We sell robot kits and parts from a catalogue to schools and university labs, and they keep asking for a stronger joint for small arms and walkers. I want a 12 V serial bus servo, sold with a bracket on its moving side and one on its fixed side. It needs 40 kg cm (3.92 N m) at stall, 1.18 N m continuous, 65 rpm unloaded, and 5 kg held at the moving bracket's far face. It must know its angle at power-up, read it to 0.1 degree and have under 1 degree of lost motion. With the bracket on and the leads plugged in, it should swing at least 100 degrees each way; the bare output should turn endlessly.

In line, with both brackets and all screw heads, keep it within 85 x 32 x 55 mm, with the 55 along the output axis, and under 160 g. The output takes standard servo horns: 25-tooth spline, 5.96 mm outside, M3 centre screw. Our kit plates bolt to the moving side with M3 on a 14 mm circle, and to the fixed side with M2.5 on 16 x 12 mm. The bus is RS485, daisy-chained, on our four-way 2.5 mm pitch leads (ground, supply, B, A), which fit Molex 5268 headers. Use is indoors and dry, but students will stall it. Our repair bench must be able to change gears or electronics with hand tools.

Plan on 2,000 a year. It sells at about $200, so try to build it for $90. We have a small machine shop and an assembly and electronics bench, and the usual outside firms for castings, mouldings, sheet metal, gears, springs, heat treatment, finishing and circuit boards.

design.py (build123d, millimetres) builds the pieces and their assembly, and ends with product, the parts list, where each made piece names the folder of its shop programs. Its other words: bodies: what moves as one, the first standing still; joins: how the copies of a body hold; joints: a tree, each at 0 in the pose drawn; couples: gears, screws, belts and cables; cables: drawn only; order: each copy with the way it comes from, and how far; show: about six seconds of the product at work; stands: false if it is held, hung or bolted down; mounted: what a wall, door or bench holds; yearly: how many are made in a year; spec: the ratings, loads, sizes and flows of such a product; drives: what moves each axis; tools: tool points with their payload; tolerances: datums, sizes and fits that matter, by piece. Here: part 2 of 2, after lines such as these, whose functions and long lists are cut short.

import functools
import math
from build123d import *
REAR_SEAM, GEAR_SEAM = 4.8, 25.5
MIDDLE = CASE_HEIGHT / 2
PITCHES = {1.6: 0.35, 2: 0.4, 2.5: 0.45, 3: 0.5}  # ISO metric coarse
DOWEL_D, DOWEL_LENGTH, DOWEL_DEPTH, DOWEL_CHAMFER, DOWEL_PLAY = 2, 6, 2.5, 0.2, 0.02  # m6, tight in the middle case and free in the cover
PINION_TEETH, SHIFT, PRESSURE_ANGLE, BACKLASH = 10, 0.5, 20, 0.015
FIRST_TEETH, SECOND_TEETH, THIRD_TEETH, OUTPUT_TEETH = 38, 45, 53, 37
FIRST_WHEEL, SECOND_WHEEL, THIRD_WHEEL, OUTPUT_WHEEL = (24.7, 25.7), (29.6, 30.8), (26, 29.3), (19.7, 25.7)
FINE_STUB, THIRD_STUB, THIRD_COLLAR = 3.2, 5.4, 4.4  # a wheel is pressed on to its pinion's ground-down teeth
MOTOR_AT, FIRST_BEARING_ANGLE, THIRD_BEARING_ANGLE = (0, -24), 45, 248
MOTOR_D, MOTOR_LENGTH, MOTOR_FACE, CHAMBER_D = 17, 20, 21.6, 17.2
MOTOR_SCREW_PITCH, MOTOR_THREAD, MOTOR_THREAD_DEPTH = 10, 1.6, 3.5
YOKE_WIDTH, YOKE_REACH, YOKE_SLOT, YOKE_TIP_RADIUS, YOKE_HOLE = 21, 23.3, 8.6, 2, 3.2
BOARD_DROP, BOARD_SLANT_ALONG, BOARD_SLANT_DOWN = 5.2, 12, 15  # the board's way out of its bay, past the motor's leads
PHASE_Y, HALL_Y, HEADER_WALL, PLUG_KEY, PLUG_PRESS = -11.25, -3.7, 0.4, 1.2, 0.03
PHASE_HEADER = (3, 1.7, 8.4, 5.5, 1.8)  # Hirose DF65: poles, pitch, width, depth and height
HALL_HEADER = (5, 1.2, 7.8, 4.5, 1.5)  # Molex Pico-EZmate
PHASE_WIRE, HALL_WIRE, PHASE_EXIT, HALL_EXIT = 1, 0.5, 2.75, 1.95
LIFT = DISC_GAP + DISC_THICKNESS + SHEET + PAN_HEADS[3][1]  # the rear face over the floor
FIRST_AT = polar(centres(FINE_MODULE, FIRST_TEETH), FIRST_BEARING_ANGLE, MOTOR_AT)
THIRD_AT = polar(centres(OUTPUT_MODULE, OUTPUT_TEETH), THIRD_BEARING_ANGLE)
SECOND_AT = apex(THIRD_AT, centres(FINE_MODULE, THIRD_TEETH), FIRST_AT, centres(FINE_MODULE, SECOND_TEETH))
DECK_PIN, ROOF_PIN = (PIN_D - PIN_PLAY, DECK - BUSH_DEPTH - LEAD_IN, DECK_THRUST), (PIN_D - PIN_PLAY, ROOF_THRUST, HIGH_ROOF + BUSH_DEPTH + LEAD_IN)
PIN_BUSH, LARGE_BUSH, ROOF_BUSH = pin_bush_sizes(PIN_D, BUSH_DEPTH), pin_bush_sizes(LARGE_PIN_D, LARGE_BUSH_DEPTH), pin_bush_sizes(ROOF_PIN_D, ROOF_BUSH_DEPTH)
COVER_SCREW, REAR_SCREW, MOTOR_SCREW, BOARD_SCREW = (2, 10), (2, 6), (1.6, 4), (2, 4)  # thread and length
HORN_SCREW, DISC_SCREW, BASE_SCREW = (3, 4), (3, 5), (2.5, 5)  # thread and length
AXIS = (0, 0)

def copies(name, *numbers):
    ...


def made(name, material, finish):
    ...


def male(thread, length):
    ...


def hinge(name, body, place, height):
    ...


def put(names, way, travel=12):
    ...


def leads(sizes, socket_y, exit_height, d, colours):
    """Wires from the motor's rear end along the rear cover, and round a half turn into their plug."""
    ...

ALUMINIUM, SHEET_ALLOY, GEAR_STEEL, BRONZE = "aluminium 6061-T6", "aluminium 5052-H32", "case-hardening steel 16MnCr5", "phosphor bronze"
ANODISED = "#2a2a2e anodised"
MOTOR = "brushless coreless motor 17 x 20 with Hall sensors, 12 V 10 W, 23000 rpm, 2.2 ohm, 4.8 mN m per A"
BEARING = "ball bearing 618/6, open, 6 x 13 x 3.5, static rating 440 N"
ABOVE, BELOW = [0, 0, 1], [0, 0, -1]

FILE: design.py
RATED_TORQUE, STALL_TORQUE, PAYLOAD, TOOL_POINT = 1.18, 3.92, 5, [0, YOKE_REACH, LIFT + MIDDLE]

product = {
    "name": "Serial bus joint servo, 12 V, 40 kg cm, with brackets",
    "yearly": 2000,
    "pieces": {
        **made("Middle case", ALUMINIUM, ANODISED), **made("Gear cover", ALUMINIUM, ANODISED), **made("Rear cover", ALUMINIUM, ANODISED),
        **made("Yoke", SHEET_ALLOY, ANODISED), **made("Base bracket", SHEET_ALLOY, ANODISED),
        **made("Horn", ALUMINIUM, "aluminium"), **made("Idler", ALUMINIUM, "aluminium"), **made("Idler bush", "acetal (POM)", "black plastic"),
        **made("Output gear", GEAR_STEEL, "steel"), **made("Motor pinion", GEAR_STEEL, "steel"),
        **made("First pinion", GEAR_STEEL, "steel"), **made("Second pinion", GEAR_STEEL, "steel"), **made("Third pinion", GEAR_STEEL, "steel"),
        **made("First wheel", GEAR_STEEL, "steel"), **made("Second wheel", GEAR_STEEL, "steel"), **made("Third wheel", GEAR_STEEL, "steel"),
        **made("Pin bush", BRONZE, "bronze"), **made("Large bush", BRONZE, "bronze"), **made("Roof bush", BRONZE, "bronze"),
        **made("Magnet carrier", "brass C360", "brass"), **made("Board", "FR4", "green plastic"), **made("Insulator", "PET", "white plastic"),
        "Motor stator": {"bought": MOTOR, "material": "steel", "finish": "steel", "grams": 17, "threads": [
            {"male": False, "d": MOTOR_THREAD, "pitch": PITCHES[MOTOR_THREAD], "from": [x, 0, 0], "to": [x, 0, -MOTOR_THREAD_DEPTH]}
            for x in (MOTOR_SCREW_PITCH / 2, -MOTOR_SCREW_PITCH / 2)]},
        "Motor rotor": {"bought": MOTOR, "material": "steel", "finish": "steel", "grams": 5},
        "Bearing outer ring": {"bought": BEARING, "material": "bearing steel", "finish": "steel", "grams": 1.3},
        "Bearing inner ring": {"bought": BEARING, "material": "bearing steel", "finish": "steel", "grams": 0.6},
        "Shim": {"bought": "shim washer 6 x 8 x 0.2, picked from 0.1 to 0.3", "material": "stainless steel", "finish": "steel", "grams": 0.03},
        "Magnet": {"bought": "neodymium magnet 5 x 2, N35H, magnetised across its diameter", "material": "neodymium", "finish": "chrome", "grams": 0.3},
        "Bus socket": {"bought": "Molex 5268-04A right-angle socket, 4 pins, 2.5 pitch, 3 A", "material": "PA6", "finish": "#e3d9c0 plastic", "grams": 0.4},
        "Phase socket": {"bought": "Hirose socket DF65-3P-1.7V, 3 pins, 4 A", "material": "PA6", "finish": "black plastic", "grams": 0.07},
        "Phase plug": {"bought": "Hirose plug DF65-3S-1.7C, 3 pins, 4 A", "material": "PA6", "finish": "white plastic", "grams": 0.07},
        "Hall socket": {"bought": "Molex Pico-EZmate socket 78171-0005, 5 pins", "material": "PA6", "finish": "black plastic", "grams": 0.06},
        "Hall plug": {"bought": "Molex Pico-EZmate plug 78172-0005, 5 pins", "material": "PA6", "finish": "white plastic", "grams": 0.06},
        "Dowel": {"bought": f"ISO2338 {DOWEL_D}x{DOWEL_LENGTH}", "finish": "stainless steel"},
        "Cover screw": {"bought": "ISO4762 M{}x{}".format(*COVER_SCREW), "finish": "stainless steel"},
        "Rear screw": {"bought": "ISO4762 M{}x{}".format(*REAR_SCREW), "finish": "stainless steel"},
        "Motor screw": {"bought": "ISO4762 M{}x{}".format(*MOTOR_SCREW), "finish": "stainless steel"},
        "Board screw": {"bought": "ISO7045 M{}x{}".format(*BOARD_SCREW), "finish": "stainless steel"},
        "Idler washer": {"bought": "flat washer 3.2 x 8 x 0.5", "material": "stainless steel", "finish": "stainless steel", "grams": 0.17},
        "Horn screw": {"bought": "pan head screw M3 x 4, small head, cross recess", "material": "steel", "finish": "chrome", "grams": 0.45, "threads": male(*HORN_SCREW)},
        "Disc screw": {"bought": "pan head screw M3 x 5, small head, cross recess", "material": "steel", "finish": "chrome", "grams": 0.5, "threads": male(*DISC_SCREW)},
        "Base screw": {"bought": "washer head screw M2.5 x 5, cross recess", "material": "steel", "finish": "blackened steel", "grams": 0.42, "threads": male(*BASE_SCREW)},
    },
    "bodies": {
        "case": ["Middle case-1"],
        # The shim and the idler bush float, and may lag behind this link
        "output link": ["Output gear-1", *copies("Bearing inner ring", 1, 2), "Shim-1", "Magnet carrier-1", "Magnet-1", "Horn-1", "Horn screw-1",
                        "Yoke-1", *copies("Disc screw", 1, 2, 3, 4), "Idler-1", "Idler bush-1"],
        "third compound": ["Third pinion-1", "Third wheel-1"],
        "second compound": ["Second pinion-1", "Second wheel-1"],
        "first compound": ["First pinion-1", "First wheel-1"],
        "rotor": ["Motor rotor-1", "Motor pinion-1"],
    },
    # Every screw goes in with threadlocker, and the teeth and bushes run in grease; neither is drawn
    "joins": [
        ["Bearing outer ring-1", "Middle case-1", "press"], ["Bearing outer ring-2", "Gear cover-1", "press"],
        # The inner rings are a thumb-push fit on the journals, which are drawn at 6 but ground to between 5.987 and 5.992, so that the gear cover comes off
        *[[inner, "Output gear-1", "press"] for inner in copies("Bearing inner ring", 1, 2)],
        # A sizing pin in the pressing tool keeps each bush's bore at its size
        *[[name, "Middle case-1", "press"] for name in (*copies("Pin bush", 1, 2), "Large bush-1", *copies("Dowel", 1, 2))],
        *[[name, "Gear cover-1", "press"] for name in (*copies("Pin bush", 3, 4), "Roof bush-1")],
        *[[f"{stage} wheel-1", f"{stage} pinion-1", "press"] for stage in ("First", "Second", "Third")],
        ["Motor pinion-1", "Motor rotor-1", "glue"], ["Insulator-1", "Rear cover-1", "glue"],
        ["Magnet-1", "Magnet carrier-1", "glue"], ["Magnet carrier-1", "Output gear-1", "glue"],
        *[[name, "Board-1", "solder"] for name in (*copies("Bus socket", 1, 2), "Phase socket-1", "Hall socket-1")],
        # The plugs hold by their sockets' friction locks and sprung contacts, and pull out by hand
        ["Phase plug-1", "Phase socket-1", "press"], ["Hall plug-1", "Hall socket-1", "press"],
    ],
    "tolerances": {
        # The two thin wheels' seats are ground evenly about their size, so that their bores (H6) still grip at the loosest fit
        **{name: {"features": [{"at": [0, 0, sum(heights) / 2 - DECK_PIN[1]], "d": FINE_STUB, "size": "js6"}]}
           for name, heights in (("First pinion", FIRST_WHEEL), ("Second pinion", SECOND_WHEEL))},
        # The bronze bushes are turned evenly about their size, so that each is tight in its reamed seat (H7)
        **{name: {"features": [{"at": [0, 0, -depth / 2], "d": outside, "size": "js7"}]}
           for name, (_, outside, depth, *_) in (("Pin bush", PIN_BUSH), ("Large bush", LARGE_BUSH), ("Roof bush", ROOF_BUSH))},
    },
    "joints": [
        # The bare output turns endlessly; this range is the controller's with the yoke on, whose web then leaves 2.3 beside the case for the bus leads
        {**hinge("output", "output link", AXIS, GEAR_SEAM), "range": [-110, 110]},
        hinge("third gear", "third compound", THIRD_AT, GEAR_SEAM),
        hinge("second gear", "second compound", SECOND_AT, THIRD_WHEEL[1]),
        hinge("first gear", "first compound", FIRST_AT, THIRD_WHEEL[1]),
        hinge("motor", "rotor", MOTOR_AT, MOTOR_FACE),
    ],
    "couples": [
        {"follows": "third gear", "drive": "output", "ratio": -OUTPUT_TEETH / PINION_TEETH, "between": ["Third pinion-1", "Output gear-1"]},
        {"follows": "second gear", "drive": "third gear", "ratio": -THIRD_TEETH / PINION_TEETH, "between": ["Second pinion-1", "Third wheel-1"]},
        {"follows": "first gear", "drive": "second gear", "ratio": -SECOND_TEETH / PINION_TEETH, "between": ["First pinion-1", "Second wheel-1"]},
        {"follows": "motor", "drive": "first gear", "ratio": -FIRST_TEETH / PINION_TEETH, "between": ["Motor pinion-1", "First wheel-1"]},
    ],
    # Four meshes and three plain-bushed shafts pass 0.73 (friction 0.1), and the motor's own drag takes 0.2 A. Each servo's limit is trimmed to its
    # stall torque at the final test, about 3.54 A in the winding and under 3.8: (3.54 - 0.2) x 4.8 mN m x 335 x 0.73 = 3.92 N m.
    # Rated torque takes 1.2 A in the winding. 23000 rpm / 335 = 68.6 rpm before drag in the gears; the speed given here is the 65 rpm asked for.
    "drives": [{"joint": "output", "by": ["Motor stator-1", "Motor rotor-1"], "rated": RATED_TORQUE, "peak": STALL_TORQUE, "speed": 390, "brake": False}],
    # The rated torque holds 5 kg at the yoke's face, or 1.2 kg at 100 mm.
    "tools": [{"on": "Yoke-1", "at": TOOL_POINT, "payload_kg": PAYLOAD}],
    # Rail 12 V: from the host through either bus socket (G, V, B, A; both in parallel, 3 A), fuse F1 (4 A) and reverse-polarity switch Q1,
    # on to 82 uF of polymer and 20 uF of ceramic capacitor. The bridge chops: 3.5 A in the stalled winding draws 2.5 A from the bus, rated torque 0.8 A at 30 rpm.
    # Rail 3.3 V: regulator U2 on the board, 40 mA, for controller U1, encoder U3, RS485 transceiver U4 and the Hall sensors.
    # Motor: three-phase driver U5 (8 A, with its own gate drive), by three leads of AWG 24 to the phase plug J3 (4 A). U5 measures each leg's current
    # both ways, driving or braking, and U1's comparators open the bridge at 3.8 A without the program. A watchdog opens it if the program hangs.
    # If a lowered load lifts the rail over 14 V, U1 brakes through the lower switches, so that the winding takes the energy; D1 only clips surges.
    # Overload: U1 sums the winding's heat from the measured current, and falls back to the rated current after 2 s of stall.
    # Hall sensors: three inputs of U1, by five leads of AWG 32 to the Hall plug J4.
    # Encoder: U3 lies on the board under the magnet, on U1's SPI. Thermistor R6 lies at the board's edge beside the motor, on an analogue input.
    # There is no brake, fan or stop line: the host stops the joint by a torque-off command, which opens the bridge, or by cutting the supply.
    "cables": [*leads(PHASE_HEADER, PHASE_Y, PHASE_EXIT, PHASE_WIRE, ("red", "yellow", "blue")),
               *leads(HALL_HEADER, HALL_Y, HALL_EXIT, HALL_WIRE, ("red", "green", "white", "blue", "black"))],
    "order": [
        {"put": ["Middle case-1"]},
        put(["Bearing outer ring-1", "Bearing inner ring-1"], ABOVE, 15),
        put([*copies("Pin bush", 1, 2), "Large bush-1", *copies("Dowel", 1, 2)], ABOVE),
        {"group": "motor", "steps": [{"put": ["Motor stator-1", "Motor rotor-1"]}, put(["Motor pinion-1"], ABOVE)]},
        put(["@motor"], BELOW, 30),
        put(copies("Motor screw", 1, 2), ABOVE),
        {"group": "first gear", "steps": [{"put": ["First pinion-1"]}, put(["First wheel-1"], BELOW)]},
        put(["@first gear"], ABOVE),
        put(["Shim-1"], ABOVE),
        # The board bay is still empty: a tubular anvil backs the lower inner ring through the deck's hole, so that no force crosses the balls
        put(["Output gear-1"], ABOVE, 20),
        {"group": "third gear", "steps": [{"put": ["Third pinion-1"]}, put(["Third wheel-1"], ABOVE)]},
        put(["@third gear"], ABOVE, 25),
        {"group": "second gear", "steps": [{"put": ["Second pinion-1"]}, put(["Second wheel-1"], ABOVE)]},
        put(["@second gear"], ABOVE, 20),
        {"group": "gear cover", "steps": [{"put": ["Gear cover-1"]}, put(["Bearing outer ring-2", "Bearing inner ring-2"], BELOW),
                                          put([*copies("Pin bush", 3, 4), "Roof bush-1"], BELOW)]},
        # The shaft's bare end stands on an anvil, and a sleeve pushes the upper inner ring home through the cover's shaft hole
        put(["@gear cover"], ABOVE, 20),
        put(copies("Cover screw", 1, 2, 3, 4, 5), ABOVE, 20),
        # Magnet and board follow the last pressing
        {"group": "magnet", "steps": [{"put": ["Magnet carrier-1"]}, put(["Magnet-1"], BELOW)]},
        put(["@magnet"], BELOW, 20),
        {"group": "board", "steps": [{"put": ["Board-1"]}, put([*copies("Bus socket", 1, 2), "Phase socket-1", "Hall socket-1"], BELOW)]},
        # The motor's leads are bent back; the board slants in past them from the output end, then goes straight into the socket windows
        {"put": ["@board"], "path": [[0, 0, -BOARD_DROP], [0, BOARD_SLANT_ALONG, -BOARD_SLANT_DOWN]]},
        put(copies("Board screw", 1, 2), BELOW, 15),
        put(["Phase plug-1", "Hall plug-1"], BELOW),
        {"group": "rear cover", "steps": [{"put": ["Rear cover-1"]}, put(["Insulator-1"], ABOVE)]},
        put(["@rear cover"], BELOW),
        put(copies("Rear screw", 1, 2, 3, 4), BELOW, 15),
        put(["Horn-1"], ABOVE),
        put(["Horn screw-1"], ABOVE),
        put(["Idler bush-1"], BELOW),
        put(["Idler-1"], BELOW),
        put(["Idler washer-1"], BELOW),
        put(["Disc screw-5"], BELOW),
        put(["Yoke-1"], [0, 1, 0], 25),
        put(copies("Disc screw", 1, 2), ABOVE),
        put(copies("Disc screw", 3, 4), BELOW),
        put(["Base bracket-1"], [0, -1, 0]),
        put(copies("Base screw", 1, 2, 3, 4), [0, -1, 0], 22),
    ],
    "show": [{"move": {"output": 100}, "seconds": 1.2}, {"move": {"output": -100}, "seconds": 2}, {"move": {"output": -45}, "seconds": 0.8},
             {"move": {"output": 45}, "seconds": 1}, {"move": {"output": 0}, "seconds": 1}],
    "stands": False,
    "mounted": ["Base bracket-1"],
    "spec": {
        "grams": 127,
        "volts": 12,
        "watts": 10,
        "loads": [{"joint": "output", "newton_metres": STALL_TORQUE}, {"on": "Yoke-1", "newtons": round(9.81 * PAYLOAD), "way": BELOW, "at": TOOL_POINT}],
    },
}
